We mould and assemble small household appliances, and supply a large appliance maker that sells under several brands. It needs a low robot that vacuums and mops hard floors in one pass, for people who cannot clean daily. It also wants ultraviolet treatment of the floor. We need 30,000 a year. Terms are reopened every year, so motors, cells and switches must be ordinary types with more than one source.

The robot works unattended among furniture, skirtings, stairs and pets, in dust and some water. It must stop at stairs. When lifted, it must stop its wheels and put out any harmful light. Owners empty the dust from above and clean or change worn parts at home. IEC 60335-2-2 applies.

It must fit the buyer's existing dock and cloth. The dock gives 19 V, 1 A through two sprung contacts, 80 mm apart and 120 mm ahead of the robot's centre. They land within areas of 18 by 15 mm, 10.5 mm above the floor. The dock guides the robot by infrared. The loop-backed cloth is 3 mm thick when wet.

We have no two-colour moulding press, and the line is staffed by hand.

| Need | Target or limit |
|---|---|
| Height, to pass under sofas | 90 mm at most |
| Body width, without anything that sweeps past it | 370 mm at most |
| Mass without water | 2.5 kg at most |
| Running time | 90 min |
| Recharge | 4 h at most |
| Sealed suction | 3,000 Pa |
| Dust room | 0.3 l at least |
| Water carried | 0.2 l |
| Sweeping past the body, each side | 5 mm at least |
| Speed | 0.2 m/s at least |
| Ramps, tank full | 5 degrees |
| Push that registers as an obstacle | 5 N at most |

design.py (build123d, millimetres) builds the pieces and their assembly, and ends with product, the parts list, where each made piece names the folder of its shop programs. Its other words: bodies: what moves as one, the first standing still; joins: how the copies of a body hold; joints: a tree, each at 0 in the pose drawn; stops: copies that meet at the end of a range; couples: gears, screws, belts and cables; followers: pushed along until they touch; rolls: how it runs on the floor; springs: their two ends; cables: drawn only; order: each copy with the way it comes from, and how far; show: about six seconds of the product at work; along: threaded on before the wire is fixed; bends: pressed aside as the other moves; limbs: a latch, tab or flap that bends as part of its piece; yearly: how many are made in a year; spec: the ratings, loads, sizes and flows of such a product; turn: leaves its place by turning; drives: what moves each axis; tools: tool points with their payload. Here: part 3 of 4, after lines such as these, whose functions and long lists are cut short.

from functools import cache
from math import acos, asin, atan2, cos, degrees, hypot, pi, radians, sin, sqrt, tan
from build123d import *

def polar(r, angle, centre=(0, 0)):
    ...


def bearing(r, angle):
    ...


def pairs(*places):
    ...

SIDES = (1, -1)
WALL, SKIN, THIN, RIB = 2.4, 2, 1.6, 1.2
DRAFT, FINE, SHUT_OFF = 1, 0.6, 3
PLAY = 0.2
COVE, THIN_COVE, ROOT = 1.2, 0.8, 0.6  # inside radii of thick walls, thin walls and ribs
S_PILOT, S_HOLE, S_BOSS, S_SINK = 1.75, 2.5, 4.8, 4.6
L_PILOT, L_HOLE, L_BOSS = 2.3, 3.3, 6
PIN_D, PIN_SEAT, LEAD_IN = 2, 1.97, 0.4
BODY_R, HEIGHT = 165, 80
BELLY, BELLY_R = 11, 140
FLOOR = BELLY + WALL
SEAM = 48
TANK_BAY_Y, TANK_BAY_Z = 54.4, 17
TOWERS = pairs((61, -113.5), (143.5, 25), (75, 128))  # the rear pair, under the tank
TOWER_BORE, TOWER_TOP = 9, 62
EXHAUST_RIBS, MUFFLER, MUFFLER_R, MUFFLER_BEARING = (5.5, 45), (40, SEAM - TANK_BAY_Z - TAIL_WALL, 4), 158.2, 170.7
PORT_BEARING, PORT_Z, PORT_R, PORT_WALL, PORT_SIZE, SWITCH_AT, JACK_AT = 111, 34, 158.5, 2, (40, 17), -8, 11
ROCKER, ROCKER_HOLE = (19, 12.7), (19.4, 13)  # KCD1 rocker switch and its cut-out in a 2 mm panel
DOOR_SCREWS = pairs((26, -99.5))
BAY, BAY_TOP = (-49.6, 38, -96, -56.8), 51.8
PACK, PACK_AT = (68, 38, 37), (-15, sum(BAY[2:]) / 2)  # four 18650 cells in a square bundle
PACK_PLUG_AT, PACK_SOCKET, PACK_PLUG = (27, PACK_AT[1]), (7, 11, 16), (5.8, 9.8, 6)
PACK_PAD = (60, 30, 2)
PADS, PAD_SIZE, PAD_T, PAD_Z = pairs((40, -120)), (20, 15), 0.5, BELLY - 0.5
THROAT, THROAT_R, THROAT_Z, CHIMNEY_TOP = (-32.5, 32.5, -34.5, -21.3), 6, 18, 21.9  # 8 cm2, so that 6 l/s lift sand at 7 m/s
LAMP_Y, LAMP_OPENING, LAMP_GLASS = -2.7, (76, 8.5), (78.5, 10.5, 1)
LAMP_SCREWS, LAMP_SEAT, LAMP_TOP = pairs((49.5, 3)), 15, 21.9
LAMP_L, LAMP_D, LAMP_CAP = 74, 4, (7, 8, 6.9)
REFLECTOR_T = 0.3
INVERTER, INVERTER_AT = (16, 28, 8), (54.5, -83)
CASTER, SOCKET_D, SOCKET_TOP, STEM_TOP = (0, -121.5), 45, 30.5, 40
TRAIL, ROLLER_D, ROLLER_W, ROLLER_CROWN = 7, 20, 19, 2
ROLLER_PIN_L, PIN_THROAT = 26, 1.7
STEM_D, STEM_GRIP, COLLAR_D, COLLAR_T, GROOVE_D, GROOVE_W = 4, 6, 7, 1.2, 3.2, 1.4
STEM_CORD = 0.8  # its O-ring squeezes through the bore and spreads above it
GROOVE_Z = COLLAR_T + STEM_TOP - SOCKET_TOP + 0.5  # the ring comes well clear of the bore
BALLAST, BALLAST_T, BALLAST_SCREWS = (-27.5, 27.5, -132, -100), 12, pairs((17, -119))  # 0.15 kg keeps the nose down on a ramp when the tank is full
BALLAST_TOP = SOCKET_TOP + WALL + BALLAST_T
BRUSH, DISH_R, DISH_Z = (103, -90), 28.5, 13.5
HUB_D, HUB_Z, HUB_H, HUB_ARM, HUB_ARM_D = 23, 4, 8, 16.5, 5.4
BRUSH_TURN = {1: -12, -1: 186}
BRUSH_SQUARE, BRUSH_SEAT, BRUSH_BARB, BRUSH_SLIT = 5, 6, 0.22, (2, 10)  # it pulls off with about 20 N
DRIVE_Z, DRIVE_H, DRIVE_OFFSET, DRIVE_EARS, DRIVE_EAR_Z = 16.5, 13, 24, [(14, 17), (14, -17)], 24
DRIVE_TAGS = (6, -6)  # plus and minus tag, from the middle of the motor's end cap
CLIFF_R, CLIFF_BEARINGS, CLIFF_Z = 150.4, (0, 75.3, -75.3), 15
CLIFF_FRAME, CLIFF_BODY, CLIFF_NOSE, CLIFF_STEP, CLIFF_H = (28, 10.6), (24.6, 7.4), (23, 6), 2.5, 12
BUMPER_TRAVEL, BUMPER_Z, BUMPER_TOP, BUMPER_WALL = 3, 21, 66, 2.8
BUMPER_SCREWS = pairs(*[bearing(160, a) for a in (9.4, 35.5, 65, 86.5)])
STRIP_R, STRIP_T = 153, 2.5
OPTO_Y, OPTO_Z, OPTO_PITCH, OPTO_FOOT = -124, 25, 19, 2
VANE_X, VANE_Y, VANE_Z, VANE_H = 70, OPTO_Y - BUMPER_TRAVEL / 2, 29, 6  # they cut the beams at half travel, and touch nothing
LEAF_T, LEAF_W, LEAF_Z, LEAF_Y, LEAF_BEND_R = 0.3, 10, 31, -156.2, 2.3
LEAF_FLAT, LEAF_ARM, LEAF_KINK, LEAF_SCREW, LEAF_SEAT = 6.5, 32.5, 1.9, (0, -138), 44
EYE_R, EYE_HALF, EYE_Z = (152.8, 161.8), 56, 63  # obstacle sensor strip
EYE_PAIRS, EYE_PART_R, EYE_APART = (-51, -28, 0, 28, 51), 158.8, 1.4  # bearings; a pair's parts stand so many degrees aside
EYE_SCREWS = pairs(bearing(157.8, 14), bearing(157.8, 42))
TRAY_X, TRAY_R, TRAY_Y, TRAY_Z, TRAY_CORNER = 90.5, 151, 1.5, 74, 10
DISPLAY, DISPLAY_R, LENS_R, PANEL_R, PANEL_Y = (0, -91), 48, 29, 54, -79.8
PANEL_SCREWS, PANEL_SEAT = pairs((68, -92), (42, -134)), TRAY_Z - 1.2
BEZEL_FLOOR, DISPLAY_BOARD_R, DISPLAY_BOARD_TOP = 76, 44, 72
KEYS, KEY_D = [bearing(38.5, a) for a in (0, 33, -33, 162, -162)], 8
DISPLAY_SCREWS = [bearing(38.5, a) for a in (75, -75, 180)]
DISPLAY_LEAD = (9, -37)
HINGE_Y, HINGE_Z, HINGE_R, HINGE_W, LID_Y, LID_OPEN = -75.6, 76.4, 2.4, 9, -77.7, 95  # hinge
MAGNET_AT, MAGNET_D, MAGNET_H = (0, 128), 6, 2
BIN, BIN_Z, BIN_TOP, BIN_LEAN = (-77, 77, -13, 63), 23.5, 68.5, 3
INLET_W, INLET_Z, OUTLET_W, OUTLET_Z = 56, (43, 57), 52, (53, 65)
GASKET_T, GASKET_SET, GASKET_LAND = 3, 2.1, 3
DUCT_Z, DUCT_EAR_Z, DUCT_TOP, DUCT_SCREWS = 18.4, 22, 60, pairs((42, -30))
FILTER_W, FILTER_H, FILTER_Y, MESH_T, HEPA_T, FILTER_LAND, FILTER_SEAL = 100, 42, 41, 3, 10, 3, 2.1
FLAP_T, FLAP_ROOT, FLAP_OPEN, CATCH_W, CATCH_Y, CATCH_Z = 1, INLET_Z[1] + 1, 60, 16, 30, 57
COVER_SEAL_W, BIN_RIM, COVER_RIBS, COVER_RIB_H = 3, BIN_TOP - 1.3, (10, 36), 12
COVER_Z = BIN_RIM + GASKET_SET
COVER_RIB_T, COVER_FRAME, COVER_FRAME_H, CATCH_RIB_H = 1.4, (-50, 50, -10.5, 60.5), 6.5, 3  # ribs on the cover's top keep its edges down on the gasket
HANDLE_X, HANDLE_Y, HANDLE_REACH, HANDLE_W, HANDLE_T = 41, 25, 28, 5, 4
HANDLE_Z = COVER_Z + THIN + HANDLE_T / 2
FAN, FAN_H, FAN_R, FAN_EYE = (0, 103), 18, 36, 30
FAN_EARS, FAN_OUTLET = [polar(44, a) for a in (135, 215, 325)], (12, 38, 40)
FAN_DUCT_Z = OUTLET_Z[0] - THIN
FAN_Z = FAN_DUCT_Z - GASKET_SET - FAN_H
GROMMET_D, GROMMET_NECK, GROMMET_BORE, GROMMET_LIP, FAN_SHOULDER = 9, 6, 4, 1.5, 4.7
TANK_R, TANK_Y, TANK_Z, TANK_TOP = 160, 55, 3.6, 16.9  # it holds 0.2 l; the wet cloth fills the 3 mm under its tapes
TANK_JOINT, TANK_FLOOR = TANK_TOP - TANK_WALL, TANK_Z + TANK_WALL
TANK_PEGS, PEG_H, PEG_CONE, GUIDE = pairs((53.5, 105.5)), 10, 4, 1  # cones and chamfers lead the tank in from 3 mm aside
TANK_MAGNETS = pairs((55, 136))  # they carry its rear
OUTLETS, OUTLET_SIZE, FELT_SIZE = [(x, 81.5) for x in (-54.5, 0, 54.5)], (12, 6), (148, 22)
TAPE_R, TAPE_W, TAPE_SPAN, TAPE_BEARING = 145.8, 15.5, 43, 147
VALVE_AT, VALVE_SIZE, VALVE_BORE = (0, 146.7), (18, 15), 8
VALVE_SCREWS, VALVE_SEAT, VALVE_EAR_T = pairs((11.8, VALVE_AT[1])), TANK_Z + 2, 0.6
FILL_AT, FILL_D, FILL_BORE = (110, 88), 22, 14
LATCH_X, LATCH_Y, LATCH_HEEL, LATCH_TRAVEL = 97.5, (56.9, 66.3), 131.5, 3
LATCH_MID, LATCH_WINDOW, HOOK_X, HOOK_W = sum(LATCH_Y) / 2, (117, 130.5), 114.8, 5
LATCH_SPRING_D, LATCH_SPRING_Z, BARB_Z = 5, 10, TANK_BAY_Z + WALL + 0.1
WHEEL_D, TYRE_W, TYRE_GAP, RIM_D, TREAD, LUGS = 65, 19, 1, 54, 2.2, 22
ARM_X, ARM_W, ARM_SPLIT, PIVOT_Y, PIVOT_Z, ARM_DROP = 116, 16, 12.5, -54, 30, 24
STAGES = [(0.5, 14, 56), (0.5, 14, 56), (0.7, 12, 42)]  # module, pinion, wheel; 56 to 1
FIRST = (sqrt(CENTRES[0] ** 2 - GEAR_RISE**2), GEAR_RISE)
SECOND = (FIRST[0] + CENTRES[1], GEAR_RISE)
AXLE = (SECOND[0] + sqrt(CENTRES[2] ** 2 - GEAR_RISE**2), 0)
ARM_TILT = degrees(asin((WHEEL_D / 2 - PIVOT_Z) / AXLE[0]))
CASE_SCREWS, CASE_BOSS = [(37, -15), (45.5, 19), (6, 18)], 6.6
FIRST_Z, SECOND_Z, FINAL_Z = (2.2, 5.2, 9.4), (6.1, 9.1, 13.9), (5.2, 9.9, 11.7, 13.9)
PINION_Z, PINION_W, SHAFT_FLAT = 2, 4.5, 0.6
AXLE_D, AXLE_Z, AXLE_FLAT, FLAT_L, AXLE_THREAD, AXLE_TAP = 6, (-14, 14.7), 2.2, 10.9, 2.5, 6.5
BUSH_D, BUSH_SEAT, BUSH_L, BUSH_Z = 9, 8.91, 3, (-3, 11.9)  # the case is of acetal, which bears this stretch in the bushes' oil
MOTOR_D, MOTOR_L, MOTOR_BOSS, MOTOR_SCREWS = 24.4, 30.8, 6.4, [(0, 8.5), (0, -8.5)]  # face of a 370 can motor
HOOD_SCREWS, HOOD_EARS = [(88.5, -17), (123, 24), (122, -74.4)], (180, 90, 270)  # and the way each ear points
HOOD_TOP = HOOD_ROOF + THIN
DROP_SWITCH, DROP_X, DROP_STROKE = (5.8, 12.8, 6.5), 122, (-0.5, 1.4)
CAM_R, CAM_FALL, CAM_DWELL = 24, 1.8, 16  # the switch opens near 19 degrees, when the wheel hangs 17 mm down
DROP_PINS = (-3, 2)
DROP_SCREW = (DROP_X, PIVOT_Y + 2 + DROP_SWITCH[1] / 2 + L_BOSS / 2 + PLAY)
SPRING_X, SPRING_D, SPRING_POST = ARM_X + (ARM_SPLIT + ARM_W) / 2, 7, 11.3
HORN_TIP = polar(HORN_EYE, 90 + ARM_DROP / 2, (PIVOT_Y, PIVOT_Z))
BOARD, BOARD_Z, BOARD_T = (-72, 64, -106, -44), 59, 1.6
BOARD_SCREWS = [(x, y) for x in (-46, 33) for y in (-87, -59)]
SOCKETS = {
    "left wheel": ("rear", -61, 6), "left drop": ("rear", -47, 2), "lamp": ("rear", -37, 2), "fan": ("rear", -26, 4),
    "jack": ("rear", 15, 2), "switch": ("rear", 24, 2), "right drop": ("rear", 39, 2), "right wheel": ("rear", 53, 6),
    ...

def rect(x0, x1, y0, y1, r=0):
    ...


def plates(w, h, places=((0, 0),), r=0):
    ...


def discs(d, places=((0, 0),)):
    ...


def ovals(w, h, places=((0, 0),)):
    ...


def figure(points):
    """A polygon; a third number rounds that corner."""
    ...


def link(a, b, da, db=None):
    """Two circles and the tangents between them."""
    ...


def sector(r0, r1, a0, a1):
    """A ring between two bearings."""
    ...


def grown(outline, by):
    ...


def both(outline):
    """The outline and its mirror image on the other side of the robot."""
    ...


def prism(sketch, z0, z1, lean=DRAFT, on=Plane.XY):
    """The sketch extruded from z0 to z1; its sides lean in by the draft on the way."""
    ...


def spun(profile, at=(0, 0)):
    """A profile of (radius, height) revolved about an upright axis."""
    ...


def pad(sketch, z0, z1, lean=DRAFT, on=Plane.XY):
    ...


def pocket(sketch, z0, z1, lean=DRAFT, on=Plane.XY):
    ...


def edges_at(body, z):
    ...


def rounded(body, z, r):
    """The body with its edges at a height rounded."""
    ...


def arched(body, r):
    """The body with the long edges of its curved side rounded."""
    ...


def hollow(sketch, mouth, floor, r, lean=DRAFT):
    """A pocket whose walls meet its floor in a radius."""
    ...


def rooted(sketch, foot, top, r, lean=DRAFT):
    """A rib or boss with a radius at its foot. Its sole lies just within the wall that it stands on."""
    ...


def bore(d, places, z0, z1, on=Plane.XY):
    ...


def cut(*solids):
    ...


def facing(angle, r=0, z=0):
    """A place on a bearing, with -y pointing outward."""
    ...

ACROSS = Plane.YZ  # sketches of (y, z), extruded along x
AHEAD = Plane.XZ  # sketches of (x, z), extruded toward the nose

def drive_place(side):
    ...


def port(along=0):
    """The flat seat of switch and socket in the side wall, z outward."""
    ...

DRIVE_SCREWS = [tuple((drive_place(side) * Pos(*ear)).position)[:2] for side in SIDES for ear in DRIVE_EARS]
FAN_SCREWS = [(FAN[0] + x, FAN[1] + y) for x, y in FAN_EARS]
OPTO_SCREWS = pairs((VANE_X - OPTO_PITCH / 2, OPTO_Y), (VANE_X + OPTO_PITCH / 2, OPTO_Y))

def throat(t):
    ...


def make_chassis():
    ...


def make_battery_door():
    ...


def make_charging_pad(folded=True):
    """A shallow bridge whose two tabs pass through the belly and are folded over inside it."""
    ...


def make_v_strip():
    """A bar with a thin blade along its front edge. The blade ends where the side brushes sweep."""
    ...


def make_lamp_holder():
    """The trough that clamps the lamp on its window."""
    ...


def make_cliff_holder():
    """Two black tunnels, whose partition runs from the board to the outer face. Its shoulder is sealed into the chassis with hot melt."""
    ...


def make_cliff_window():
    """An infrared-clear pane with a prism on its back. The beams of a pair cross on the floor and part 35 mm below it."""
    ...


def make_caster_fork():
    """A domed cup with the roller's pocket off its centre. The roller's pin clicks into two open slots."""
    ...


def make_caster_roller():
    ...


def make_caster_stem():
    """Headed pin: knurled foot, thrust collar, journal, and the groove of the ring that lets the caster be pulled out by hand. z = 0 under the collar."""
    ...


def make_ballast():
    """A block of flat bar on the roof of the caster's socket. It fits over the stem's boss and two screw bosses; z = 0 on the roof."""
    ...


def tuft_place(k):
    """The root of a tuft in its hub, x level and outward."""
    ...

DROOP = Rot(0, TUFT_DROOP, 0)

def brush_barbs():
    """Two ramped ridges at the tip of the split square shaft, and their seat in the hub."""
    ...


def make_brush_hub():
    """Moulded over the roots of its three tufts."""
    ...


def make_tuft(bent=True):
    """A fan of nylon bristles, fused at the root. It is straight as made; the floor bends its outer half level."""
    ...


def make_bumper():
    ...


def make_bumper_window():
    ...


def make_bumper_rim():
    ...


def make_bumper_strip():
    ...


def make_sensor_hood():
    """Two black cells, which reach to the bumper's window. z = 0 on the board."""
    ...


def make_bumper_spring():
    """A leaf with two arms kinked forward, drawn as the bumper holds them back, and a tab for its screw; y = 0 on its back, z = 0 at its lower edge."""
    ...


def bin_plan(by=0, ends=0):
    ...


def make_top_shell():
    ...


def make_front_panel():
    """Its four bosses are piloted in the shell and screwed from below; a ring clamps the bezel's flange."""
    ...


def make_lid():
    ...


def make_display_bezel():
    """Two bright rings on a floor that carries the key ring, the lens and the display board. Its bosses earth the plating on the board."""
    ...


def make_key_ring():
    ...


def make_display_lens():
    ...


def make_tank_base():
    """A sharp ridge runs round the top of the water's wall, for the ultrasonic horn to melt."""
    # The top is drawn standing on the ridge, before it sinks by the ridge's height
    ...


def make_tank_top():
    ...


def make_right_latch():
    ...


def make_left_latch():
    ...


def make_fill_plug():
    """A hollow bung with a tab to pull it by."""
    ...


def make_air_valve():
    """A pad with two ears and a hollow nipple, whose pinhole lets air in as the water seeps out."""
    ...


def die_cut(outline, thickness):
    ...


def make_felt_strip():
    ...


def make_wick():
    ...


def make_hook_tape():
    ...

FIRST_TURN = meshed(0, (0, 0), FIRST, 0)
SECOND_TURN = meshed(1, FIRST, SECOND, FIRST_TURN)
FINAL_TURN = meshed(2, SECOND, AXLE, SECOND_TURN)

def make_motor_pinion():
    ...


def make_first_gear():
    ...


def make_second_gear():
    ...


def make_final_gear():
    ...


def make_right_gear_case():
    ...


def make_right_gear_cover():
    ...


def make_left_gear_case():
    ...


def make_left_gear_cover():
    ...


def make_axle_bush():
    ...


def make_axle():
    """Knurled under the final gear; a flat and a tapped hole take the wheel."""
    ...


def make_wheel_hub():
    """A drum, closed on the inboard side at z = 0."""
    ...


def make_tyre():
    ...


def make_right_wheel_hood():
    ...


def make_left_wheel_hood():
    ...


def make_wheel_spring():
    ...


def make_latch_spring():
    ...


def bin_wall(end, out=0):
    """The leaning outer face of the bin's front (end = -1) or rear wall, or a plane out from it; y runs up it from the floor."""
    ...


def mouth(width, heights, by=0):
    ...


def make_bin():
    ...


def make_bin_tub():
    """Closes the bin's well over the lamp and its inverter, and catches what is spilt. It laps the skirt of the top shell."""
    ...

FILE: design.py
def catch_windows():
    """Openings of the cover over the barbs of its catches, whose arms lean with them."""
    return prism(plates(1.2, CATCH_W - 2.2, pairs((BIN[1] + 0.4, CATCH_Y))), CATCH_Z - 0.05, COVER_Z + THIN + CATCH_RIB_H, -SHUT_OFF)


@cache
def make_bin_cover():
    """A frame stiffens it round the handle. Each catch's arm is wider than its barb, and hangs from two ribs of that frame."""
    top, reach = COVER_Z + THIN, BIN[1] + 1
    catch = figure([(reach - 0.9, COVER_Z), (reach + 1.9, COVER_Z), (reach + 1.15, CATCH_Z - 2.6), (reach + 0.2, CATCH_Z - 2.6), (reach - 1.1, CATCH_Z - 0.7), (reach - 1.1, CATCH_Z)])
    wings = figure([(reach + 0.2, COVER_Z), (reach + 1.9, COVER_Z), (reach + 1.15, CATCH_Z - 2.6), (reach + 0.35, CATCH_Z - 2.6)])
    frame = grown(rect(*COVER_FRAME, 2), COVER_RIB_T / 2) - grown(rect(*COVER_FRAME, 2), -COVER_RIB_T / 2)
    catch_ribs = both(Sketch() + [rect(COVER_FRAME[1], reach + 1, y - COVER_RIB_T / 2, y + COVER_RIB_T / 2) for y in (CATCH_Y + side * (CATCH_W / 2 + 0.5) for side in SIDES)])
    lip = bin_plan(-THIN - 0.3) - bin_plan(-THIN - 1.8) - rect(-FILTER_W / 2 - 3.3, FILTER_W / 2 + 3.3, FILTER_Y, BIN[3])
    with BuildPart() as cover:
        for side_view, width, end in ((catch, CATCH_W - 2, CATCH_Z - 3), (wings, CATCH_W + 2, CATCH_Z + 2)):
            add(prism(both(side_view), -BIN[3], 0, 0, AHEAD) & prism(plates(2 * BODY_R, width, [(0, CATCH_Y)]), COVER_Z, end))
        pad(bin_plan(-0.3) + plates(2 * reach + 3.8, CATCH_W + 4, [(0, CATCH_Y)], 1), COVER_Z, top, 0)
        add(rooted(frame, top, top + COVER_FRAME_H, ROOT, FINE))
        add(rooted(catch_ribs, top, top + CATCH_RIB_H, 0.4, FINE))
        cut(catch_windows())
        add(rooted(lip, COVER_Z, BIN_RIM - 1.5, 0.4, 0))
        add(rooted(plates(2 * (BIN[1] - 2.8), COVER_RIB_T, [(0, y) for y in COVER_RIBS]), COVER_Z, COVER_Z - COVER_RIB_H, ROOT, FINE))
        pad(plates(HANDLE_W - 1, 5.4, pairs((HANDLE_X - HANDLE_W / 2 + 0.3, HANDLE_Y)), 0.8), top, HANDLE_Z + 2.4)
        # The handle's pins go in through the frame
        bore(PIN_D + PLAY, [(HANDLE_Y, HANDLE_Z)], BIN[0], BIN[1], ACROSS)
    return cover.part


@cache
def make_bin_handle():
    """A bail; its square heel stops it upright. The origin is on its pivot."""
    r, outer = HANDLE_T / 2, HANDLE_X + HANDLE_W
    bail = figure([(-outer, -r), (outer, -r), (outer, HANDLE_REACH, 10), (-outer, HANDLE_REACH, 10)]) - figure([(-HANDLE_X, -r), (HANDLE_X, -r), (HANDLE_X, HANDLE_REACH - HANDLE_W, 5), (-HANDLE_X, HANDLE_REACH - HANDLE_W, 5)])
    with BuildPart() as handle:
        pad(bail, -r, r, 0)
        fillet(handle.edges().filter_by(Axis.X).group_by(Axis.Y)[0].group_by(Axis.Z)[0], r - 0.05)
        bore(PIN_SEAT, [(0, 0)], -outer, outer, ACROSS)
    return handle.part


def make_cover_gasket():
    """Seals the bin's rim and the top of the filters' guides; a narrow web seals the top of the HEPA filter's frame."""
    land, web = FILTER_W / 2 - FILTER_LAND, FILTER_Y + MESH_T
    reliefs = rect(-land, land, 0, web) + rect(-land, land, web + COVER_SEAL_W, BIN[3] - 0.3 - COVER_SEAL_W)
    over_filters = rect(-FILTER_W / 2 - 3, FILTER_W / 2 + 3, FILTER_Y - 2, BIN[3]) - reliefs
    return die_cut(bin_plan(-0.3) - (bin_plan(-THIN - 0.3) - over_filters), GASKET_T)


def make_filter_gasket():
    """On the lips and the sill of the bin; suction presses the frame of the HEPA filter on it."""
    half = FILTER_W / 2
    return die_cut(rect(-half, half, 0, FILTER_H) - rect(FILTER_LAND - half, half - FILTER_LAND, FILTER_LAND, FILTER_H), GASKET_T)


def make_bin_flap():
    return die_cut(rect(-INLET_W / 2 - 3, INLET_W / 2 + 3, INLET_Z[0] - 3, INLET_Z[1] + 7, 2), FLAP_T)


def make_inlet_gasket():
    return die_cut(mouth(INLET_W, INLET_Z, GASKET_LAND) - mouth(INLET_W, INLET_Z), GASKET_T)


def make_outlet_gasket():
    return die_cut(mouth(OUTLET_W, OUTLET_Z, GASKET_LAND) - mouth(OUTLET_W, OUTLET_Z), GASKET_T)


def make_fan_gasket():
    return die_cut(discs(FAN_EYE + 14) - discs(FAN_EYE + 5), GASKET_T)


def make_exhaust_foam():
    """It stands between two ribs, behind the whole grille."""
    return die_cut(plates(*MUFFLER[:2], r=1), MUFFLER[2])


def make_battery_pad():
    return die_cut(plates(*PACK_PAD[:2], r=3), PACK_PAD[2])


def make_lamp_reflector():
    """Throws the lamp's light down, and keeps it off the holder's plastic."""
    return die_cut(plates(LAMP_L - 2 * LAMP_CAP[0] - 1, LAMP_CAP[1] - 2 * THIN_COVE, r=0.5), REFLECTOR_T)


def make_touch_pad():
    return die_cut(discs(KEY_D), 6.5)


def inlet_mouth():
    return prism(mouth(INLET_W, INLET_Z), -BIN[2] - 2, -THROAT[3] + 3, DRAFT, AHEAD)


@cache
def make_inlet_duct():
    """An elbow that carries the chimney's bore on to the bin's inlet."""
    def roof(t):
        y0, top = THROAT[2] - t, DUCT_TOP - THIN + t
        return prism(figure([(y0 - 1, DUCT_Z), (0, DUCT_Z), (0, top), (y0 + 8 + t / 2, top, 7 + t), (y0 - 1, top - 11 - t / 2)]), -50, 50, 0, ACROSS)

    socket = THIN + 0.15
    with BuildPart() as duct:
        pad(mouth(INLET_W, INLET_Z, GASKET_LAND - 0.1), -THROAT[3] + 2, -BIN[2], DRAFT, AHEAD)
        pocket(plates(100, 200), GASKET_SET, -5, 0, bin_wall(-1))
        pad(throat(THIN), DUCT_EAR_Z, DUCT_TOP + 3, FINE)
        fillet(duct.edges(Select.NEW), ROOT)
        add(roof(THIN), mode=Mode.INTERSECT)
        pad(throat(socket + THIN), DUCT_EAR_Z, DUCT_Z, FINE)
        hollow(throat(socket + 0.08), DUCT_Z, DUCT_EAR_Z, ROOT, FINE)
        pad(throat(socket + THIN) + link(*DUCT_SCREWS, 7.6), DUCT_EAR_Z, DUCT_EAR_Z + WALL, 0)
        add(rooted(throat(THIN - 0.03), DUCT_EAR_Z + WALL, DUCT_EAR_Z + 2 * WALL, THIN_COVE))
        cut(prism(throat(0), DUCT_EAR_Z, DUCT_TOP + 1, FINE) & roof(0), inlet_mouth())
        fillet(edges_at(duct.part, DUCT_TOP - THIN).filter_by(Axis.X).sort_by(Axis.Y)[-1], THIN_COVE)
        bore(L_HOLE, DUCT_SCREWS, DUCT_EAR_Z, DUCT_TOP)
    return duct.part


def fan_duct_plan(t):
    half = OUTLET_W / 2 + THIN + 0.3 - t
    return rect(-half, half, BIN[3], FAN[1]) + discs(2 * half, [FAN])


@cache
def fan_duct_room():
    room = prism(mouth(OUTLET_W, OUTLET_Z), -BIN[3] + 3, -FAN[1] - OUTLET_W, FINE, AHEAD) & prism(discs(OUTLET_W - 0.2, [FAN]) + rect(-40, 40, 0, FAN[1]), FAN_DUCT_Z, HEIGHT, FINE)
    return arched(room, THIN_COVE)


@cache
def make_fan_duct():
    """A flat box from the bin's outlet to the eye of the fan."""
    with BuildPart() as duct:
        pad(fan_duct_plan(0), FAN_DUCT_Z, OUTLET_Z[1] + THIN)
        flange = rect(-OUTLET_W / 2 - GASKET_LAND - 0.3, OUTLET_W / 2 + GASKET_LAND + 0.3, BIN[3], BIN[3] + GASKET_SET + WALL)
        pad(flange, FAN_DUCT_Z, OUTLET_Z[1] + GASKET_LAND)
        pad(flange, FAN_DUCT_Z, OUTLET_Z[0] - GASKET_LAND)
        pocket(plates(100, 200), GASKET_SET, -5, 0, bin_wall(1))
        fillet(edges_at(duct.part, OUTLET_Z[1] + THIN).filter_by(Axis.X), THIN_COVE)
        for x, y in TANK_PEGS:
            pad(link((x, y), (x / 2, y), 8, 14), FAN_DUCT_Z, FAN_DUCT_Z + WALL, 0)
        cut(fan_duct_room())
        bore(FAN_EYE + 5, [FAN], FAN_DUCT_Z - 1, OUTLET_Z[0] + 1)
        bore(L_HOLE, TANK_PEGS, FAN_DUCT_Z, HEIGHT)
    return duct.part


# Circuit boards, bare


def board(outline, holes, thickness=BOARD_T):
    with BuildPart() as laminate:
        pad(outline, 0, thickness, 0)
        if holes:
            bore(S_HOLE, holes, 0, thickness)
    return laminate.part


def make_main_board():
    return board(rect(*BOARD, 3), BOARD_SCREWS)


def make_display_board():
    return board(discs(2 * DISPLAY_BOARD_R), DISPLAY_SCREWS)


def make_obstacle_board():
    return board(sector(*EYE_R, -EYE_HALF, EYE_HALF), EYE_SCREWS)


def make_cliff_board():
    return board(plates(*CLIFF_BODY, r=1.7), [], 1)


# Bought units


@cache
def make_wheel_motor():
    """370 can with its Hall sensor board; the face is at z = 0."""
    with BuildPart() as motor:
        add(spun([(0, 1.5), (MOTOR_BOSS / 2, 1.5), (MOTOR_BOSS / 2, 0), (MOTOR_D / 2, 0, 0.3), (MOTOR_D / 2, -MOTOR_L, 0.8), (4, -MOTOR_L), (4, -MOTOR_L - 1), (11, -MOTOR_L - 1), (11, -MOTOR_L - 2.6), (0, -MOTOR_L - 2.6)]))
        pad(plates(13, 3.4, [(0, 9.2)]), -MOTOR_L - 2, -MOTOR_L - 8, 0)
        bore(17, [(0, 0)], -MOTOR_L + 4, -5)
        bore(PIN_D + 0.1, [(0, 0)], -MOTOR_L - 3, 2)
        bore(2.5, MOTOR_SCREWS, -3.5, 0)
    return motor.part


@cache
def make_wheel_rotor():
    """Shaft with a flat, armature, and the encoder's magnet disc."""
    r, end, disc = PIN_D / 2, PINION_Z + PINION_W, -MOTOR_L - 3.4
    with BuildPart() as rotor:
        add(spun([(0, end), (r - 0.2, end), (r, end - 0.3), (r, -5.2), (8.2, -5.2), (8.2, 4.2 - MOTOR_L), (r, 4.2 - MOTOR_L), (r, disc), (6.5, disc), (6.5, disc - 2.5), (0, disc - 2.5)]))
        pocket(rect(SHAFT_FLAT, PIN_D, -PIN_D, PIN_D), PINION_Z, end, 0)
    return rotor.part


@cache
def make_brush_drive():
    """Flat spur gearbox with its upright can motor; the output is on the z axis."""
    can = (DRIVE_OFFSET, 0)
    ear = DRIVE_EAR_Z - DRIVE_Z
    with BuildPart() as drive:
        pad(link((0, 0), can, 20, 26), 0, DRIVE_H, 0)
        pad(link(*DRIVE_EARS, 8), ear, ear + WALL, 0)
        pad(discs(MOTOR_D, [can]), DRIVE_H, DRIVE_H + 18, 0)
        pad(discs(MOTOR_D - 2, [can]), DRIVE_H + 18, DRIVE_H + 20, 0)
        pad(discs(7, [can]), DRIVE_H + 20, DRIVE_H + 21.5, 0)
        bore(17, [(0, 0)], 4, 8)
        bore(7.1, [(0, 0)], 0, 11)
        bore(L_HOLE, DRIVE_EARS, 0, DRIVE_H)
    return drive.part


@cache
def make_brush_shaft():
    with BuildPart() as shaft:
        add(spun([(0, 10.8), (3.5, 10.8), (3.5, 7.9), (8.2, 7.9), (8.2, 4.1), (3.5, 4.1), (3.5, HUB_Z + HUB_H + 0.3 - DRIVE_Z), (0, HUB_Z + HUB_H + 0.3 - DRIVE_Z)]))
        pad(plates(BRUSH_SQUARE, BRUSH_SQUARE, r=0.83), BRUSH_SEAT - DRIVE_Z, 0, 0)
        add(Pos(0, 0, BRUSH_SEAT - DRIVE_Z) * brush_barbs())
        pocket(plates(BRUSH_SLIT[0], 8), BRUSH_SEAT - DRIVE_Z, BRUSH_SEAT - DRIVE_Z + BRUSH_SLIT[1], 0)
    return shaft.part


@cache
def make_fan():
    """Volute, motor can and three forked ears; z = 0 under the volute."""
    x0, x1, y1 = FAN_OUTLET
    volute = lambda t: discs(2 * (FAN_R - t), [(x1 - FAN_R, 0)]) + rect(x0 + t, x1 - t, 0, y1 + t)
    with BuildPart() as fan:
        pad(volute(0), 0, FAN_H, 0)
        for x, y in FAN_EARS:
            pad(link((x * 0.7, y * 0.7), (x, y), 12), 0, WALL, 0)
            pocket(link((x, y), (x * 1.2, y * 1.2), GROMMET_NECK - 1) + discs(GROMMET_NECK, [(x, y)]), 0, WALL, 0)
        pad(discs(36), 0, -9, 0)
        pad(discs(FAN_EYE + 4), FAN_H, FAN_H + 1.5, 0)
        pocket(volute(1.5), 1.5, FAN_H - 1.5, 0)
        bore(FAN_EYE, [(0, 0)], FAN_H - 2, FAN_H + 2)
        bore(29, [(0, 0)], -6.2, -1)
        bore(3.1, [(0, 0)], -8, 2)
    return fan.part


@cache
def make_fan_impeller():
    """Nine backward-curved blades between two discs, on the motor's rotor."""
    with BuildSketch(mode=Mode.PRIVATE) as blades:
        with PolarLocations(0, 9):
            add(figure([polar(15, 0), polar(21, -36), polar(28, -64), polar(28, -59), polar(21, -30), polar(15, 7)]))
    with BuildPart() as impeller:
        add(spun([(0, -7.8), (1.5, -7.8), (1.5, -6), (14, -6), (14, -1.2), (1.5, -1.2), (1.5, 2.5), (28.5, 2.5), (28.5, 3.7), (7, 3.7), (2, 9), (0, 9)]))
        pad(blades.sketch, 3.7, FAN_H - 3.5, 0)
        pad(discs(57) - discs(FAN_EYE - 1), FAN_H - 3.5, FAN_H - 2.4, 0)
    return impeller.part

@cache
def make_grommet():
    r, neck = GROMMET_D / 2, GROMMET_NECK / 2
    with BuildPart() as grommet:
        add(spun([(GROMMET_BORE / 2, -GROMMET_LIP), (r, -GROMMET_LIP), (r, 0), (neck, 0), (neck, WALL), (r, WALL), (r, WALL + 1), (GROMMET_BORE / 2, WALL + 1)]))
    return grommet.part


@cache
def make_battery():
    length, width, height = PACK
    with BuildPart() as pack:
        pad(rect(-width / 2, width / 2, 0, height, 9.2), -length / 2, length / 2, 0, ACROSS)
    return pack.part


@cache
def make_battery_connector():
    """Socket and plug, mated. The socket's wings snap through the roof of the bay, where fingers reach the plug once the pack is out."""
    (across, along, deep), half = PACK_SOCKET, PACK_SOCKET[0] / 2
    with BuildPart() as pair:
        pad(plates(across, along), WALL + 2.2, -deep, 0)
        pad(plates(across + 2, along + 3), 0, -RIB, 0)
        pad(both(figure([(half - 1, WALL + 0.1), (half + 0.5, WALL + 0.1), (half, WALL + 2.2), (half - 1, WALL + 2.2)])), -2.5, 2.5, 0, AHEAD)
        pad(plates(*PACK_PLUG[:2]), -deep, -deep - PACK_PLUG[2], 0)
    return pair.part


@cache
def make_lamp():
    """A tube between two silicone end caps; z = 0 on the window."""
    # The caps are drawn as the holder squeezes them
    with BuildPart() as lamp:
        pad(discs(LAMP_D, [(0, LAMP_CAP[2] / 2)]), -LAMP_L / 2, LAMP_L / 2, 0, ACROSS)
        add(rounded(prism(plates(*LAMP_CAP[:2], pairs(((LAMP_L - LAMP_CAP[0]) / 2, 0)), 1), 0, LAMP_CAP[2], 0), LAMP_CAP[2], THIN_COVE))
    return lamp.part


def block(size, r=0):
    with BuildPart() as unit:
        pad(plates(*size[:2], r=r), 0, size[2], 0)
    return unit.part


@cache
def make_drop_switch():
    """z = 0 on the face with the plunger, which lies on the z axis."""
    with BuildPart() as switch:
        pad(plates(*DROP_SWITCH[:2], [(0, 2)]), 0, DROP_SWITCH[2], 0)
        pad(plates(0.9, 0.5, [(0, y) for y in DROP_PINS]), DROP_SWITCH[2], DROP_SWITCH[2] + 3, 0)
        bore(3, [(0, 0)], 1, 2 + DROP_STROKE[1] - DROP_STROKE[0])
        bore(2.1, [(0, 0)], 0, 1)
    return switch.part


@cache
def make_drop_plunger():
    tip, collar = PIVOT_Z + CAM_R - HOOD_TOP - 0.05, 1 + DROP_STROKE[1]
    with BuildPart() as plunger:
        add(spun([(0, tip), (1, tip, 0.8), (1, collar), (1.45, collar), (1.45, collar + 1), (0, collar + 1)]))
    return plunger.part


@cache
def make_bump_switch():
    with BuildPart() as switch:
        pad(ovals(OPTO_PITCH + 5.6, 5.6), 0, OPTO_FOOT, 0)
        pad(plates(4.4, 5.6, pairs((3.8, 0))), OPTO_FOOT, 10.8, 0)
        bore(S_HOLE, pairs((OPTO_PITCH / 2, 0)), 0, OPTO_FOOT)
    return switch.part


def filter_frame(thickness, bars, bar):
    """A frame with upright strands or pleats, lying flat."""
    pitch = (FILTER_W - 8) / bars
    with BuildPart() as frame:
        pad(rect(-FILTER_W / 2, FILTER_W / 2, 0, FILTER_H), 0, thickness, 0)
        pocket(plates(pitch - bar, FILTER_H - 6, [((k - (bars - 1) / 2) * pitch, FILTER_H / 2) for k in range(bars)]), 0, thickness, 0)
    return frame.part


@cache
def make_rocker_switch():
    """Two barbs snap behind the wall."""
    with BuildPart() as switch:
        pad(plates(21, 15), 0, 2, 0)
        pad(plates(*ROCKER), 0, -11, 0)
        pad(both(figure([(9, -PORT_WALL - 0.3), (10.2, -PORT_WALL - 0.3), (9.5, -8), (9, -8)])), -2.5, 2.5, 0, AHEAD)
        pad(plates(0.8, 4.8, pairs((3.5, 0))), -11, -17, 0)
        pad(figure([(-8.3, 2), (8.3, 2), (8.3, 3.5), (0, 2.6), (-8.3, 2.3)]), -5, 5, 0, AHEAD)
    return switch.part


@cache
def make_socket():
    with BuildPart() as socket:
        add(spun([(0, -13), (3.25, -13), (3.25, -8), (4, -8), (4, 0), (5, 0), (5, 2), (2.8, 2), (2.8, -7), (1, -7), (1, 0), (0, 0)]))
    return socket.part


@cache
def make_socket_nut():
    with BuildPart() as nut:
        with BuildSketch():
            RegularPolygon(6.5, 6, major_radius=False)
            Circle(4, mode=Mode.SUBTRACT)
        extrude(amount=4)
    return nut.part


@cache
def screw(d, length, head, high, tip=0.0):
    """Pan head with a cross recess; the shank points to -z."""
    end = [(d * 0.1, -length), (d / 2, tip - length)] if tip else [(d * 0.38, -length), (d / 2, 0.3 - length)]
    with BuildPart() as pan:
        add(spun([(0, -length), *end, (d / 2, 0), (head / 2, 0), (head / 2, high * 0.5), (head / 3, high), (0, high)]))
        pocket(plates(head * 0.5, d * 0.2) + plates(d * 0.2, head * 0.5), high * 0.4, high, 0)
    return pan.part


@cache
def washer_screw(thread, shoulder=0):
    """A tapping screw with a washer head. A shoulder seats it before it crushes a grommet."""
    with BuildPart() as flanged:
        add(screw(2.9, shoulder + thread, 5.5, 2.41, 2.32))
        pad(discs(8.4), 0, 0.7, 0)
        if shoulder:
            pad(discs(GROMMET_BORE), 0, -shoulder, 0)
    return flanged.part


@cache
def dowel(length, knurled=True):
    """Knurled at z = 0, where it is pressed into plastic."""
    with BuildPart() as pin:
        pad(discs(PIN_D), 0, length, 0)
        chamfer(pin.edges().filter_by(GeomType.CIRCLE), 0.2)
        if knurled:
            pocket(discs(0.2, [polar(PIN_D / 2, a) for a in range(15, 360, 45)]), 0, 2, 0)
    return pin.part


@cache
def make_stem_ring():
    with BuildPart() as ring:
        Torus((GROOVE_D + STEM_CORD) / 2, STEM_CORD / 2)
    return ring.part


# Places. Copies come in pairs, right (+x) then left, as the underside is seen.

FLIP = Rot(180, 0, 0)
PIN_L, LID_PIN_L, HANDLE_PIN_L = 16, 14, 10


def arm(side):
    return Location(Plane((side * ARM_X, PIVOT_Y, PIVOT_Z), (0, *polar(1, ARM_TILT)), (1, 0, 0)))


def on_arm(side, at, z, turn=0, way=1):
    """A place in a wheel arm, z outboard; way = -1 turns the piece to face inboard."""
    return arm(side) * Pos(*at, side * z) * Rot(0, 0, turn) * (FLIP if side * way < 0 else Location())


def brush(side):
    return Pos(side * BRUSH[0], BRUSH[1], HUB_Z) * Rot(0, 0, BRUSH_TURN[side])


def along_x(x, y, z, way=1):
    return Pos(x, y, z) * Rot(0, 90 * way, 0)


def down(places, z):
    return [Pos(*at, z) for at in places]


def up(places, z):
    return [Pos(*at, z) * FLIP for at in places]


DISPLAY_AT = Pos(*DISPLAY)
DISPLAY_HOLES = [(DISPLAY[0] + x, DISPLAY[1] + y) for x, y in DISPLAY_SCREWS]
MAGNET_PLACES = [place for at, z in (([MAGNET_AT], TRAY_Z - MAGNET_H), ([MAGNET_AT], TRAY_Z + 0.3), (TANK_MAGNETS, TANK_BAY_Z), (TANK_MAGNETS, TANK_BAY_Z - MAGNET_H)) for place in down(at, z)]
SMALL_SCREWS = {
    "case": [on_arm(side, at, ARM_SPLIT + THIN) for side in SIDES for at in CASE_SCREWS],
    "lamp": up(LAMP_SCREWS, FLOOR),
    "bump": down(OPTO_SCREWS, OPTO_Z + OPTO_FOOT),
    "leaf": down([LEAF_SCREW], LEAF_SEAT + LEAF_T),
    "board": down(BOARD_SCREWS, BOARD_Z + BOARD_T),
    "display": up(DISPLAY_HOLES, DISPLAY_BOARD_TOP - BOARD_T),
    "panel": up(PANEL_SCREWS, PANEL_SEAT - THIN),
    "eyes": up(EYE_SCREWS, EYE_Z - BOARD_T),
    "strip": up(BUMPER_SCREWS, BUMPER_Z - STRIP_T + 1.2),
    "door": up(DOOR_SCREWS, BELLY + 1),
}
LARGE_SCREWS = {
    "drive": down(DRIVE_SCREWS, DRIVE_EAR_Z + WALL),
    "hood": down(pairs(*HOOD_SCREWS), PIVOT_Z + WALL),
    "duct": down(DUCT_SCREWS, DUCT_EAR_Z + WALL),
    "fan duct": down(TANK_PEGS, FAN_DUCT_Z + WALL),
    "shell": up(TOWERS, TOWER_TOP - WALL),
    "ballast": down(BALLAST_SCREWS, BALLAST_TOP),
}


def copies(name, *numbers):
    return [f"{name}-{n}" for n in numbers]


def screws(use):
    name, table = ("Small screw", SMALL_SCREWS) if use in SMALL_SCREWS else ("Large screw", LARGE_SCREWS)
    first = 1 + sum(len(table[u]) for u in list(table)[: list(table).index(use)])
    return copies(name, *range(first, first + len(table[use])))


if __name__ == "__main__":
    small, large = screw(2.2, 6.5, 4.2, 1.83, 1.76), screw(2.9, 9.5, 5.5, 2.41, 2.32)
    gear_pin, magnet = dowel(PIN_L), die_cut(discs(MAGNET_D), MAGNET_H)
    cliff_board, wick, tape, touch_pad = make_cliff_board(), make_wick(), make_hook_tape(), make_touch_pad()
    wheel_spring, latch_spring = make_wheel_spring(), make_latch_spring()
    assembly = Compound(children=[
        make_chassis(),  # Chassis-1
        make_top_shell(),  # Top shell-1
        make_front_panel(),  # Front panel-1
        make_lid(),  # Lid-1
        *[along_x(side * (TRAY_X - HINGE_W + 0.6), HINGE_Y, HINGE_Z, side) * dowel(LID_PIN_L) for side in SIDES],  # Lid pin
        *[place * magnet for place in MAGNET_PLACES],  # Magnet
        DISPLAY_AT * make_display_bezel(),  # Display bezel-1
        DISPLAY_AT * Pos(0, 0, HEIGHT - WALL) * make_key_ring(),  # Key ring-1
        DISPLAY_AT * Pos(0, 0, HEIGHT - WALL) * make_display_lens(),  # Display lens-1
        DISPLAY_AT * Pos(0, 0, DISPLAY_BOARD_TOP - BOARD_T) * make_display_board(),  # Display board-1
        *[DISPLAY_AT * place * touch_pad for place in down(KEYS, DISPLAY_BOARD_TOP)],  # Touch pad
        make_bumper(),  # Bumper-1
        make_bumper_window(),  # Bumper window-1
        make_bumper_rim(),  # Bumper rim-1
        make_bumper_strip(),  # Bumper strip-1
        Pos(0, 0, EYE_Z) * Rot(0, 180, 0) * make_obstacle_board(),  # Obstacle sensor board-1
        *[facing(a, 0, EYE_Z - BOARD_T) * make_sensor_hood() for a in EYE_PAIRS],  # Sensor hood
        Pos(0, LEAF_Y, LEAF_Z) * make_bumper_spring(),  # Bumper spring-1
        *[place * make_bump_switch() for place in down(pairs((VANE_X, OPTO_Y)), OPTO_Z)],  # Bump switch
        *[facing(a, CLIFF_R, CLIFF_Z) * make_cliff_holder() for a in CLIFF_BEARINGS],  # Cliff sensor holder
        *[facing(a, CLIFF_R, CLIFF_Z) * Rot(0, 0, turn) * make_cliff_window() for a in CLIFF_BEARINGS for turn in (0, 180)],  # Cliff sensor window
        *[facing(a, CLIFF_R, CLIFF_Z + CLIFF_H + 1) * FLIP * cliff_board for a in CLIFF_BEARINGS],  # Cliff sensor board
        *[place * make_charging_pad() for place in down(PADS, PAD_Z)],  # Charging pad
        Pos(*PACK_AT, FLOOR) * make_battery(),  # Battery-1
        Pos(*PACK_AT, BAY_TOP - PACK_PAD[2]) * make_battery_pad(),  # Battery pad-1
        Pos(*PACK_PLUG_AT, BAY_TOP) * make_battery_connector(),  # Battery connector-1
        make_battery_door(),  # Battery cover-1
        Pos(0, 0, BOARD_Z) * make_main_board(),  # Main board-1
        port(SWITCH_AT) * make_rocker_switch(),  # Power switch-1
        port(JACK_AT) * make_socket(),  # Charging socket-1
        port(JACK_AT).offset(-PORT_WALL - 4) * make_socket_nut(),  # Socket nut-1
        make_v_strip(),  # V strip-1
        Pos(0, LAMP_Y, FLOOR - LAMP_GLASS[2]) * block(LAMP_GLASS),  # Lamp window-1
        Pos(0, LAMP_Y, FLOOR) * make_lamp(),  # UV lamp-1
        make_lamp_holder(),  # Lamp holder-1
        Pos(0, LAMP_Y, FLOOR + LAMP_CAP[2] - REFLECTOR_T) * make_lamp_reflector(),  # Lamp reflector-1
        Pos(*INVERTER_AT, FLOOR) * block(INVERTER, 1.5),  # Lamp inverter-1
        Pos(*CASTER) * make_caster_fork(),  # Caster fork-1
        Pos(*CASTER, SOCKET_TOP - COLLAR_T) * make_caster_stem(),  # Caster stem-1
        Pos(*CASTER, SOCKET_TOP - COLLAR_T + GROOVE_Z + GROOVE_W / 2) * make_stem_ring(),  # Stem ring-1
        along_x(0, CASTER[1] + TRAIL, ROLLER_D / 2) * make_caster_roller(),  # Caster roller-1
        along_x(ROLLER_PIN_L / 2, CASTER[1] + TRAIL, ROLLER_D / 2, -1) * dowel(ROLLER_PIN_L, False),  # Roller pin-1
        Pos(0, 0, SOCKET_TOP + WALL) * make_ballast(),  # Ballast-1
        *[drive_place(side) * make_brush_drive() for side in SIDES],  # Brush gearmotor
        *[brush(side) * Pos(0, 0, DRIVE_Z - HUB_Z) * make_brush_shaft() for side in SIDES],  # Brush gearmotor shaft
        *[brush(side) * make_brush_hub() for side in SIDES],  # Brush hub
        *[brush(side) * tuft_place(k) * make_tuft() for side in SIDES for k in range(3)],  # Bristle tuft
        arm(1) * make_right_gear_case(),  # Right gear case-1
        arm(-1) * make_left_gear_case(),  # Left gear case-1
        arm(1) * make_right_gear_cover(),  # Right gear cover-1
        arm(-1) * make_left_gear_cover(),  # Left gear cover-1
        *[on_arm(side, (0, 0), 0, 90 - 90 * side) * make_wheel_motor() for side in SIDES],  # Wheel motor
        *[on_arm(side, (0, 0), 0) * make_wheel_rotor() for side in SIDES],  # Wheel motor rotor
        *[on_arm(side, at, THIN) * screw(2.5, 4, 5, 2.1) for side in SIDES for at in MOTOR_SCREWS],  # Motor screw
        *[on_arm(side, (0, 0), PINION_Z) * make_motor_pinion() for side in SIDES],  # Motor pinion
        *[on_arm(side, FIRST, FIRST_Z[0], FIRST_TURN) * make_first_gear() for side in SIDES],  # First gear
        *[on_arm(side, SECOND, SECOND_Z[0], SECOND_TURN) * make_second_gear() for side in SIDES],  # Second gear
        *[on_arm(side, AXLE, FINAL_Z[0], FINAL_TURN) * make_final_gear() for side in SIDES],  # Final gear
        *[on_arm(side, at, 0) * gear_pin for side in SIDES for at in (FIRST, SECOND)],  # Gear pin
        *[on_arm(side, AXLE, z) * make_axle_bush() for side in SIDES for z in BUSH_Z],  # Axle bush
        *[on_arm(side, AXLE, 0) * make_axle() for side in SIDES],  # Axle
        *[on_arm(side, AXLE, -TYRE_GAP - TYRE_W) * make_wheel_hub() for side in SIDES],  # Wheel hub
        *[on_arm(side, AXLE, -TYRE_GAP - TYRE_W) * make_tyre() for side in SIDES],  # Tyre
        *[on_arm(side, AXLE, AXLE_Z[0] - 2.5, way=-1) * screw(2.5, 8, 5, 2.1) for side in SIDES],  # Wheel screw
        make_right_wheel_hood(),  # Right wheel hood-1
        make_left_wheel_hood(),  # Left wheel hood-1
        *[Pos(side * SPRING_X, SPRING_POST, HORN_TIP[1]) * Rot(90, 0, 0) * wheel_spring for side in SIDES],  # Wheel spring
        *[place * make_drop_switch() for place in down(pairs((DROP_X, PIVOT_Y)), HOOD_TOP)],  # Drop switch
        *[place * make_drop_plunger() for place in down(pairs((DROP_X, PIVOT_Y)), HOOD_TOP)],  # Drop switch plunger
        *[place * washer_screw(6.5) for place in down(pairs(DROP_SCREW), HOOD_TOP + DROP_SWITCH[2])],  # Switch screw
        make_inlet_duct(),  # Inlet duct-1
        bin_wall(-1, GASKET_SET - GASKET_T) * make_inlet_gasket(),  # Inlet gasket-1
        make_bin_tub(),  # Bin tub-1
        make_bin(),  # Dust bin-1
        bin_wall(-1, -THIN - FLAP_T) * make_bin_flap(),  # Bin flap-1
        Pos(0, FILTER_Y + MESH_T, BIN_Z + THIN) * Rot(90, 0, 0) * filter_frame(MESH_T, 46, 0.5),  # Mesh filter-1
        Pos(0, FILTER_Y + MESH_T + HEPA_T, BIN_Z + THIN) * Rot(90, 0, 0) * filter_frame(HEPA_T, 28, 1.3),  # HEPA filter-1
        Pos(0, FILTER_Y + MESH_T + HEPA_T + FILTER_SEAL, BIN_Z + THIN) * Rot(90, 0, 0) * make_filter_gasket(),  # Filter gasket-1
        make_bin_cover(),  # Bin cover-1
        Pos(0, 0, COVER_Z - GASKET_T) * make_cover_gasket(),  # Cover gasket-1
        Pos(0, HANDLE_Y, HANDLE_Z) * make_bin_handle(),  # Bin handle-1
        *[along_x(side * (HANDLE_X + HANDLE_W), HANDLE_Y, HANDLE_Z, -side) * dowel(HANDLE_PIN_L) for side in SIDES],  # Handle pin
        bin_wall(1, GASKET_SET - GASKET_T) * make_outlet_gasket(),  # Outlet gasket-1
        make_fan_duct(),  # Fan duct-1
        Pos(*FAN, FAN_Z + FAN_H) * make_fan_gasket(),  # Fan gasket-1
        Pos(*FAN, FAN_Z) * make_fan(),  # Fan-1
        Pos(*FAN, FAN_Z) * make_fan_impeller(),  # Fan impeller-1
        *[place * make_grommet() for place in down(FAN_SCREWS, FAN_Z)],  # Fan grommet
        *[place * washer_screw(8, FAN_SHOULDER) for place in down(FAN_SCREWS, FAN_Z - GROMMET_LIP + FAN_SHOULDER)],  # Fan screw
        facing(MUFFLER_BEARING, MUFFLER_R, SEAM - MUFFLER[1] / 2) * Rot(-90, 0, 0) * make_exhaust_foam(),  # Exhaust foam-1
        make_tank_base(),  # Tank base-1
        make_tank_top(),  # Tank top-1
        make_right_latch(),  # Right latch-1
        make_left_latch(),  # Left latch-1
        *[along_x(side * (LATCH_WINDOW[0] + THIN), LATCH_MID, LATCH_SPRING_Z, side) * latch_spring for side in SIDES],  # Latch spring
        Pos(*FILL_AT, TANK_JOINT) * make_fill_plug(),  # Fill plug-1
        Pos(*VALVE_AT, VALVE_SEAT) * make_air_valve(),  # Air valve-1
        *[place * screw(2.2, 6.5, 4.2, 1.83, 1.76) for place in up(VALVE_SCREWS, VALVE_SEAT - VALVE_EAR_T)],  # Valve screw
        Pos(*OUTLETS[1], TANK_Z - 0.6) * make_felt_strip(),  # Felt strip-1
        *[place * wick for place in down(OUTLETS, TANK_FLOOR - 2)],  # Wick
        *[facing(side * TAPE_BEARING, TAPE_R, TANK_Z - 0.6) * tape for side in SIDES],  # Hook tape
        *[place * small for places in SMALL_SCREWS.values() for place in places],  # Small screw
        *[place * large for places in LARGE_SCREWS.values() for place in places],  # Large screw
    ])


# The product


def made(name, material, finish, **more):
    return {name: {"folder": name.lower().replace(" ", "_"), "material": material, "finish": finish, **more}}


def bought(name, what, material=None, finish=None, grams=None, **more):
    given = {"material": material, "finish": finish, "grams": grams}
    return {name: {"bought": what, **{k: v for k, v in given.items() if v is not None}, **more}}


def knurled_pin(name, length):
    return bought(name, f"knurled pin {PIN_D} x {length}, ground", "stainless steel", "stainless steel", round(0.025 * length, 2))


def put(names, way=None, travel=None, **more):
    return {"put": [names] if isinstance(names, str) else names, **({"from": list(way), "travel": travel} if way else {}), **more}


def group(name, *steps):
    return {"group": name, "steps": list(steps)}


def spot(place):
    return list(place.position)


UP, DOWN, X, Y, Z = (0, 0, 1), (0, 0, -1), [1, 0, 0], [0, 1, 0], [0, 0, 1]
HANDS = [(1, "right", 1), (2, "left", -1)]
BLACK, BRONZE, SMOKE = "black plastic", "#675f5c paint", "#7f8e9e clear plastic"
WHEEL_MOTOR = "370 brushed DC motor 12 V 5000 rpm 4 mN m, stall 1.2 A, with Hall encoder and suppression capacitors"
BRUSH_MOTOR = "side brush gear motor 12 V 2 W, spur gearbox 50:1, 160 rpm, with suppression capacitors"
FAN_UNIT = "brushless vacuum fan motor 14.4 V 15 W, 20000 rpm, 3000 Pa, with driver and Hall speed sensor"
MICROSWITCH = "plunger detector microswitch 30 V 0.1 A, 1.9 mm travel"


def module_bodies(n, hand, side):
    Hand = hand.title()
    return {
        f"{hand} arm": [f"{Hand} gear case-1", f"{Hand} gear cover-1", f"Wheel motor-{n}", *[f"{p}-{k}" for p in ("Motor screw", "Gear pin", "Axle bush") for k in (2 * n - 1, 2 * n)], *screws("case")[3 * n - 3 : 3 * n]],
        f"{hand} wheel": [f"{p}-{n}" for p in ("Axle", "Final gear", "Wheel hub", "Tyre", "Wheel screw")],
        f"{hand} second gear": [f"Second gear-{n}"],
        f"{hand} first gear": [f"First gear-{n}"],
        f"{hand} rotor": [f"Wheel motor rotor-{n}", f"Motor pinion-{n}"],
        f"{hand} plunger": [f"Drop switch plunger-{n}"],
        f"{hand} brush": [f"Brush gearmotor shaft-{n}", f"Brush hub-{n}", *copies("Bristle tuft", 3 * n - 2, 3 * n - 1, 3 * n)],
        f"{hand} latch": [f"{Hand} latch-1"],
    }


def joint(name, kind, on, at, axis, **more):
    return {"name": name, "type": kind, "on": on, "moves": name, "at": list(at), "axis": list(axis), **more}


def module_joints(n, hand, side):
    shafts = {"wheel": AXLE, "second gear": SECOND, "first gear": FIRST, "rotor": (0, 0)}
    return [
        joint(f"{hand} arm", "hinge", "chassis", spot(arm(side)), (-1, 0, 0), range=[0, ARM_DROP], lifted=True),
        *[joint(f"{hand} {name}", "hinge", f"{hand} arm", spot(on_arm(side, at, 6)), X) for name, at in shafts.items()],
        joint(f"{hand} plunger", "slide", "chassis", (side * DROP_X, PIVOT_Y, HOOD_TOP), DOWN, range=list(DROP_STROKE)),
        joint(f"{hand} brush", "hinge", "chassis", spot(drive_place(side)), (0, 0, -side)),
        joint(f"{hand} latch", "slide", "tank", (side * LATCH_HEEL, LATCH_MID, LATCH_SPRING_Z), (-side, 0, 0), range=[0, LATCH_TRAVEL]),
    ]


def module_couples(n, hand, side):
    train = [("rotor", "Motor pinion"), ("first gear", "First gear"), ("second gear", "Second gear"), ("wheel", "Final gear")]
    return [{"follows": f"{hand} {a}", "drive": f"{hand} {b}", "ratio": -wheel / pinion, "between": [f"{p}-{n}", f"{q}-{n}"]} for (a, p), (b, q), (_, pinion, wheel) in zip(train, train[1:], STAGES)][::-1]


def module_joins(n, hand, side):
    case, cover = f"{hand.title()} gear case-1", f"{hand.title()} gear cover-1"
    return [
        *[[pin, case, "press"] for pin in copies("Gear pin", 2 * n - 1, 2 * n)],
        [f"Axle bush-{2 * n - 1}", case, "press"], [f"Axle bush-{2 * n}", cover, "press"],
        [f"Motor pinion-{n}", f"Wheel motor rotor-{n}", "press"], [f"Final gear-{n}", f"Axle-{n}", "press"], [f"Tyre-{n}", f"Wheel hub-{n}", "press"],  # the tyre is stretched on
        [f"Brush hub-{n}", f"Brush gearmotor shaft-{n}", "press"],  # pushed on by hand, over the barbs of the split shaft
        *[[f"Brush hub-{n}", tuft, "overmould"] for tuft in copies("Bristle tuft", 3 * n - 2, 3 * n - 1, 3 * n)],
        [f"Wheel screw-{n}", f"Axle-{n}", "glue"], *[[motor_screw, f"Wheel motor-{n}", "glue"] for motor_screw in copies("Motor screw", 2 * n - 1, 2 * n)],  # thread locker
        [f"Lid pin-{n}", "Lid-1", "press"], [f"Handle pin-{n}", "Bin handle-1", "press"],
        [f"Hook tape-{n}", "Tank base-1", "glue"], [f"Charging pad-{n}", "Chassis-1", "stake"],  # the pad's tabs are folded over
    ]


def module_steps(n, hand, side):
    Hand, out, inward = hand.title(), (side, 0, 0), (-side, 0, 0)
    return [
        group(f"{hand} module",
              put(f"{Hand} gear case-1"), put(f"Axle bush-{2 * n - 1}", inward, 10), put(copies("Gear pin", 2 * n - 1, 2 * n), out, 20),
              put([f"Wheel motor-{n}", f"Wheel motor rotor-{n}"], inward, 15), put(copies("Motor screw", 2 * n - 1, 2 * n), out, 20),
              put(f"Motor pinion-{n}", out, 20), put(f"First gear-{n}", out, 20), put(f"Second gear-{n}", out, 20),
              group(f"{hand} axle", put(f"Axle-{n}"), put(f"Final gear-{n}", out, 15)), put(f"@{hand} axle", out, 35),
              group(f"{hand} cover", put(f"{Hand} gear cover-1"), put(f"Axle bush-{2 * n}", inward, 10)), put(f"@{hand} cover", out, 15),
              put(screws("case")[3 * n - 3 : 3 * n], out, 12),
              group(f"{hand} tyre", put(f"Wheel hub-{n}"), put(f"Tyre-{n}", inward, 25)), put(f"@{hand} tyre", inward, 45), put(f"Wheel screw-{n}", inward, 15)),
        put(f"@{hand} module", UP, 70),
        group(f"{hand} hood", put(f"{Hand} wheel hood-1"), put([f"Drop switch-{n}", f"Drop switch plunger-{n}"], UP, 15), put(f"Switch screw-{n}", UP, 15)),
        put(f"@{hand} hood", UP, 45),
    ]


def brush_steps(n, hand, side):
    tufts = [put(f"Bristle tuft-{3 * n - 2 + k}", Plane(brush(side) * tuft_place(k) * DROOP).x_dir, 10) for k in range(3)]
    return [group(f"{hand} brush", put(f"Brush hub-{n}"), *tufts), put(f"@{hand} brush", DOWN, 15)]


def cliff_steps(n):
    holder = group(f"cliff sensor {n}", put(f"Cliff sensor holder-{n}"), put(copies("Cliff sensor window", 2 * n - 1, 2 * n), DOWN, 10), put(f"Cliff sensor board-{n}", UP, 15))
    return [holder, put(f"@cliff sensor {n}", UP, 40)]


def socket_end(name):
    """The first point of a lead, in its socket on the main board."""
    edge, along, _ = SOCKETS[name]
    x, y = {"rear": (along, BOARD[3] - 3), "front": (along, BOARD[2] + 3), "left": (BOARD[0] + 3, along), "right": (BOARD[1] - 3, along)}[edge]
    return x, y, LEAD_Z


def lead(cores, d, *corners, to="chassis", ends=(), flat=False):
    """Wires side by side along straight runs with round bends. Their ends move with the body named, or part to their terminals."""
    points, count = [Vector(c) for c in corners], len(cores)
    ways = [(b - a).normalized() for a, b in zip(points, points[1:])]
    ring = d / 2 / sin(pi / count) if count > 1 else 0
    lay = [(k - (count - 1) / 2, 0) if flat else polar(ring, 360 * k / count) for k in range(count)]
    across = ways[0].cross(Vector(Z)).normalized()
    stations = [(points[0], ways[0], across)]
    for corner, a, b in zip(points[1:], ways, ways[1:]):
        back = max((3.3 * d + ring) * tan(radians(a.get_angle(b) / 2)), 2)
        stations.append((corner - a * back, a, across))
        across = across.rotate(Axis((0, 0, 0), a.cross(b)), a.get_angle(b))
        stations.append((corner + b * back, b, across))
    stations.append((points[-1], ways[-1], across))
    wires = []
    for k, (u, v) in enumerate(lay):
        through = [["chassis", list(at + side * u + way.cross(side) * v), list(way)] for at, way, side in stations]
        through[-1][0] = to
        if ends:
            through[-1][1] = ends[k]
        wires.append({"d": d, "finish": f"{cores[k]} rubber", "through": through})
    return wires


def from_board(name, out, d, *corners, cores=None, **more):
    edge, _, ways = SOCKETS[name]
    start = Vector(socket_end(name))
    way = {"rear": (0, 1, 0), "front": (0, -1, 0), "left": (-1, 0, 0), "right": (1, 0, 0)}[edge]
    return lead(cores or CORES[:ways], d, start, start + Vector(way) * out, *corners, **more)

def module_leads(n, hand, side):
    x, y, z = spot(on_arm(side, (0, 9.2), -MOTOR_L - 8))
    over = socket_end(f"{hand} wheel")[0]
    cliff = bearing(CLIFF_R, side * CLIFF_BEARINGS[1])
    inside = bearing(CLIFF_R - 4, side * CLIFF_BEARINGS[1])
    pins = [[side * DROP_X, PIVOT_Y + dy, HOOD_TOP + DROP_SWITCH[2] + 3] for dy in DROP_PINS]
    # The brushes turn opposite ways: the red core goes to the plus tag of the right motor, and to the minus tag of the left one.
    tags = [spot(drive_place(side) * Pos(DRIVE_OFFSET + side * tag, 0, DRIVE_H + 20)) for tag in DRIVE_TAGS]
    return [
        *from_board(f"{hand} wheel", 14, 1, (over, -33, z), (over, y, z), (x, y, z), to=f"{hand} arm"),
        *from_board(f"{hand} drop", 20, 0.9, (side * DROP_X, -27, 67.5), (side * DROP_X, PIVOT_Y + 8, 67.5), (side * DROP_X, PIVOT_Y, pins[0][2]), ends=pins),
        *from_board(f"{hand} brush", 19 if side > 0 else 11, 1, (side * 80, -99, tags[0][2]), ends=tags),
        *from_board(f"{hand} cliff", 38 if side > 0 else 30, 0.8, (side * 108, -78, 69), (*inside, 69), (*inside, 46), (*cliff, CLIFF_Z + CLIFF_H + 1)),
        *from_board(f"{hand} bump", 20, 0.8, (side * (VANE_X - 3.8), OPTO_Y, 52), (side * (VANE_X - 3.8), OPTO_Y, OPTO_Z + 10.8)),
    ]


CORES = ("red", "black", "yellow", "white", "blue", "green", "orange", "grey")
LEAD_Z = BOARD_Z + BOARD_T + 2.4
DISPLAY_FOLDS = [(-110, 53.5), (-144, 53.5), (-144, 58.8), (-115.5, 58.8), (-115.5, 64.1), (-144, 64.1), (-144, 69.4), (DISPLAY[1] + DISPLAY_LEAD[1], 69.4)]
INVERTER_END = INVERTER_AT[1] + INVERTER[1] / 2
each = lambda function: [item for hand in HANDS for item in function(*hand)]
SWITCH_TAB, JACK_TAB = spot(port(SWITCH_AT).offset(-17).location), spot(port(JACK_AT).offset(-13).location)
SWITCH_TABS = [spot(port(SWITCH_AT + side * 3.5).offset(-17).location) for side in SIDES]
robot_steps = [
    put("Chassis-1"),
    put(copies("Charging pad", 1, 2), DOWN, 15), put(copies("Magnet", 3, 4), DOWN, 15),
    *[step for n in (1, 2, 3) for step in cliff_steps(n)],
    put("Lamp window-1", UP, 40), put("UV lamp-1", UP, 40), group("lamp holder", put("Lamp holder-1"), put("Lamp reflector-1", DOWN, 15)), put("@lamp holder", UP, 40), put(screws("lamp"), DOWN, 15), put("Lamp inverter-1", UP, 40), put("V strip-1", DOWN, 15),
    put("Bin tub-1", UP, 40), put("Battery connector-1", DOWN, 50),
    group("caster", put("Caster fork-1"), put("Caster stem-1", UP, 15), put("Stem ring-1", UP, 10), group("roller", put("Caster roller-1"), put("Roller pin-1", X, 30)), put("@roller", DOWN, 25)),
    put("@caster", DOWN, 40),
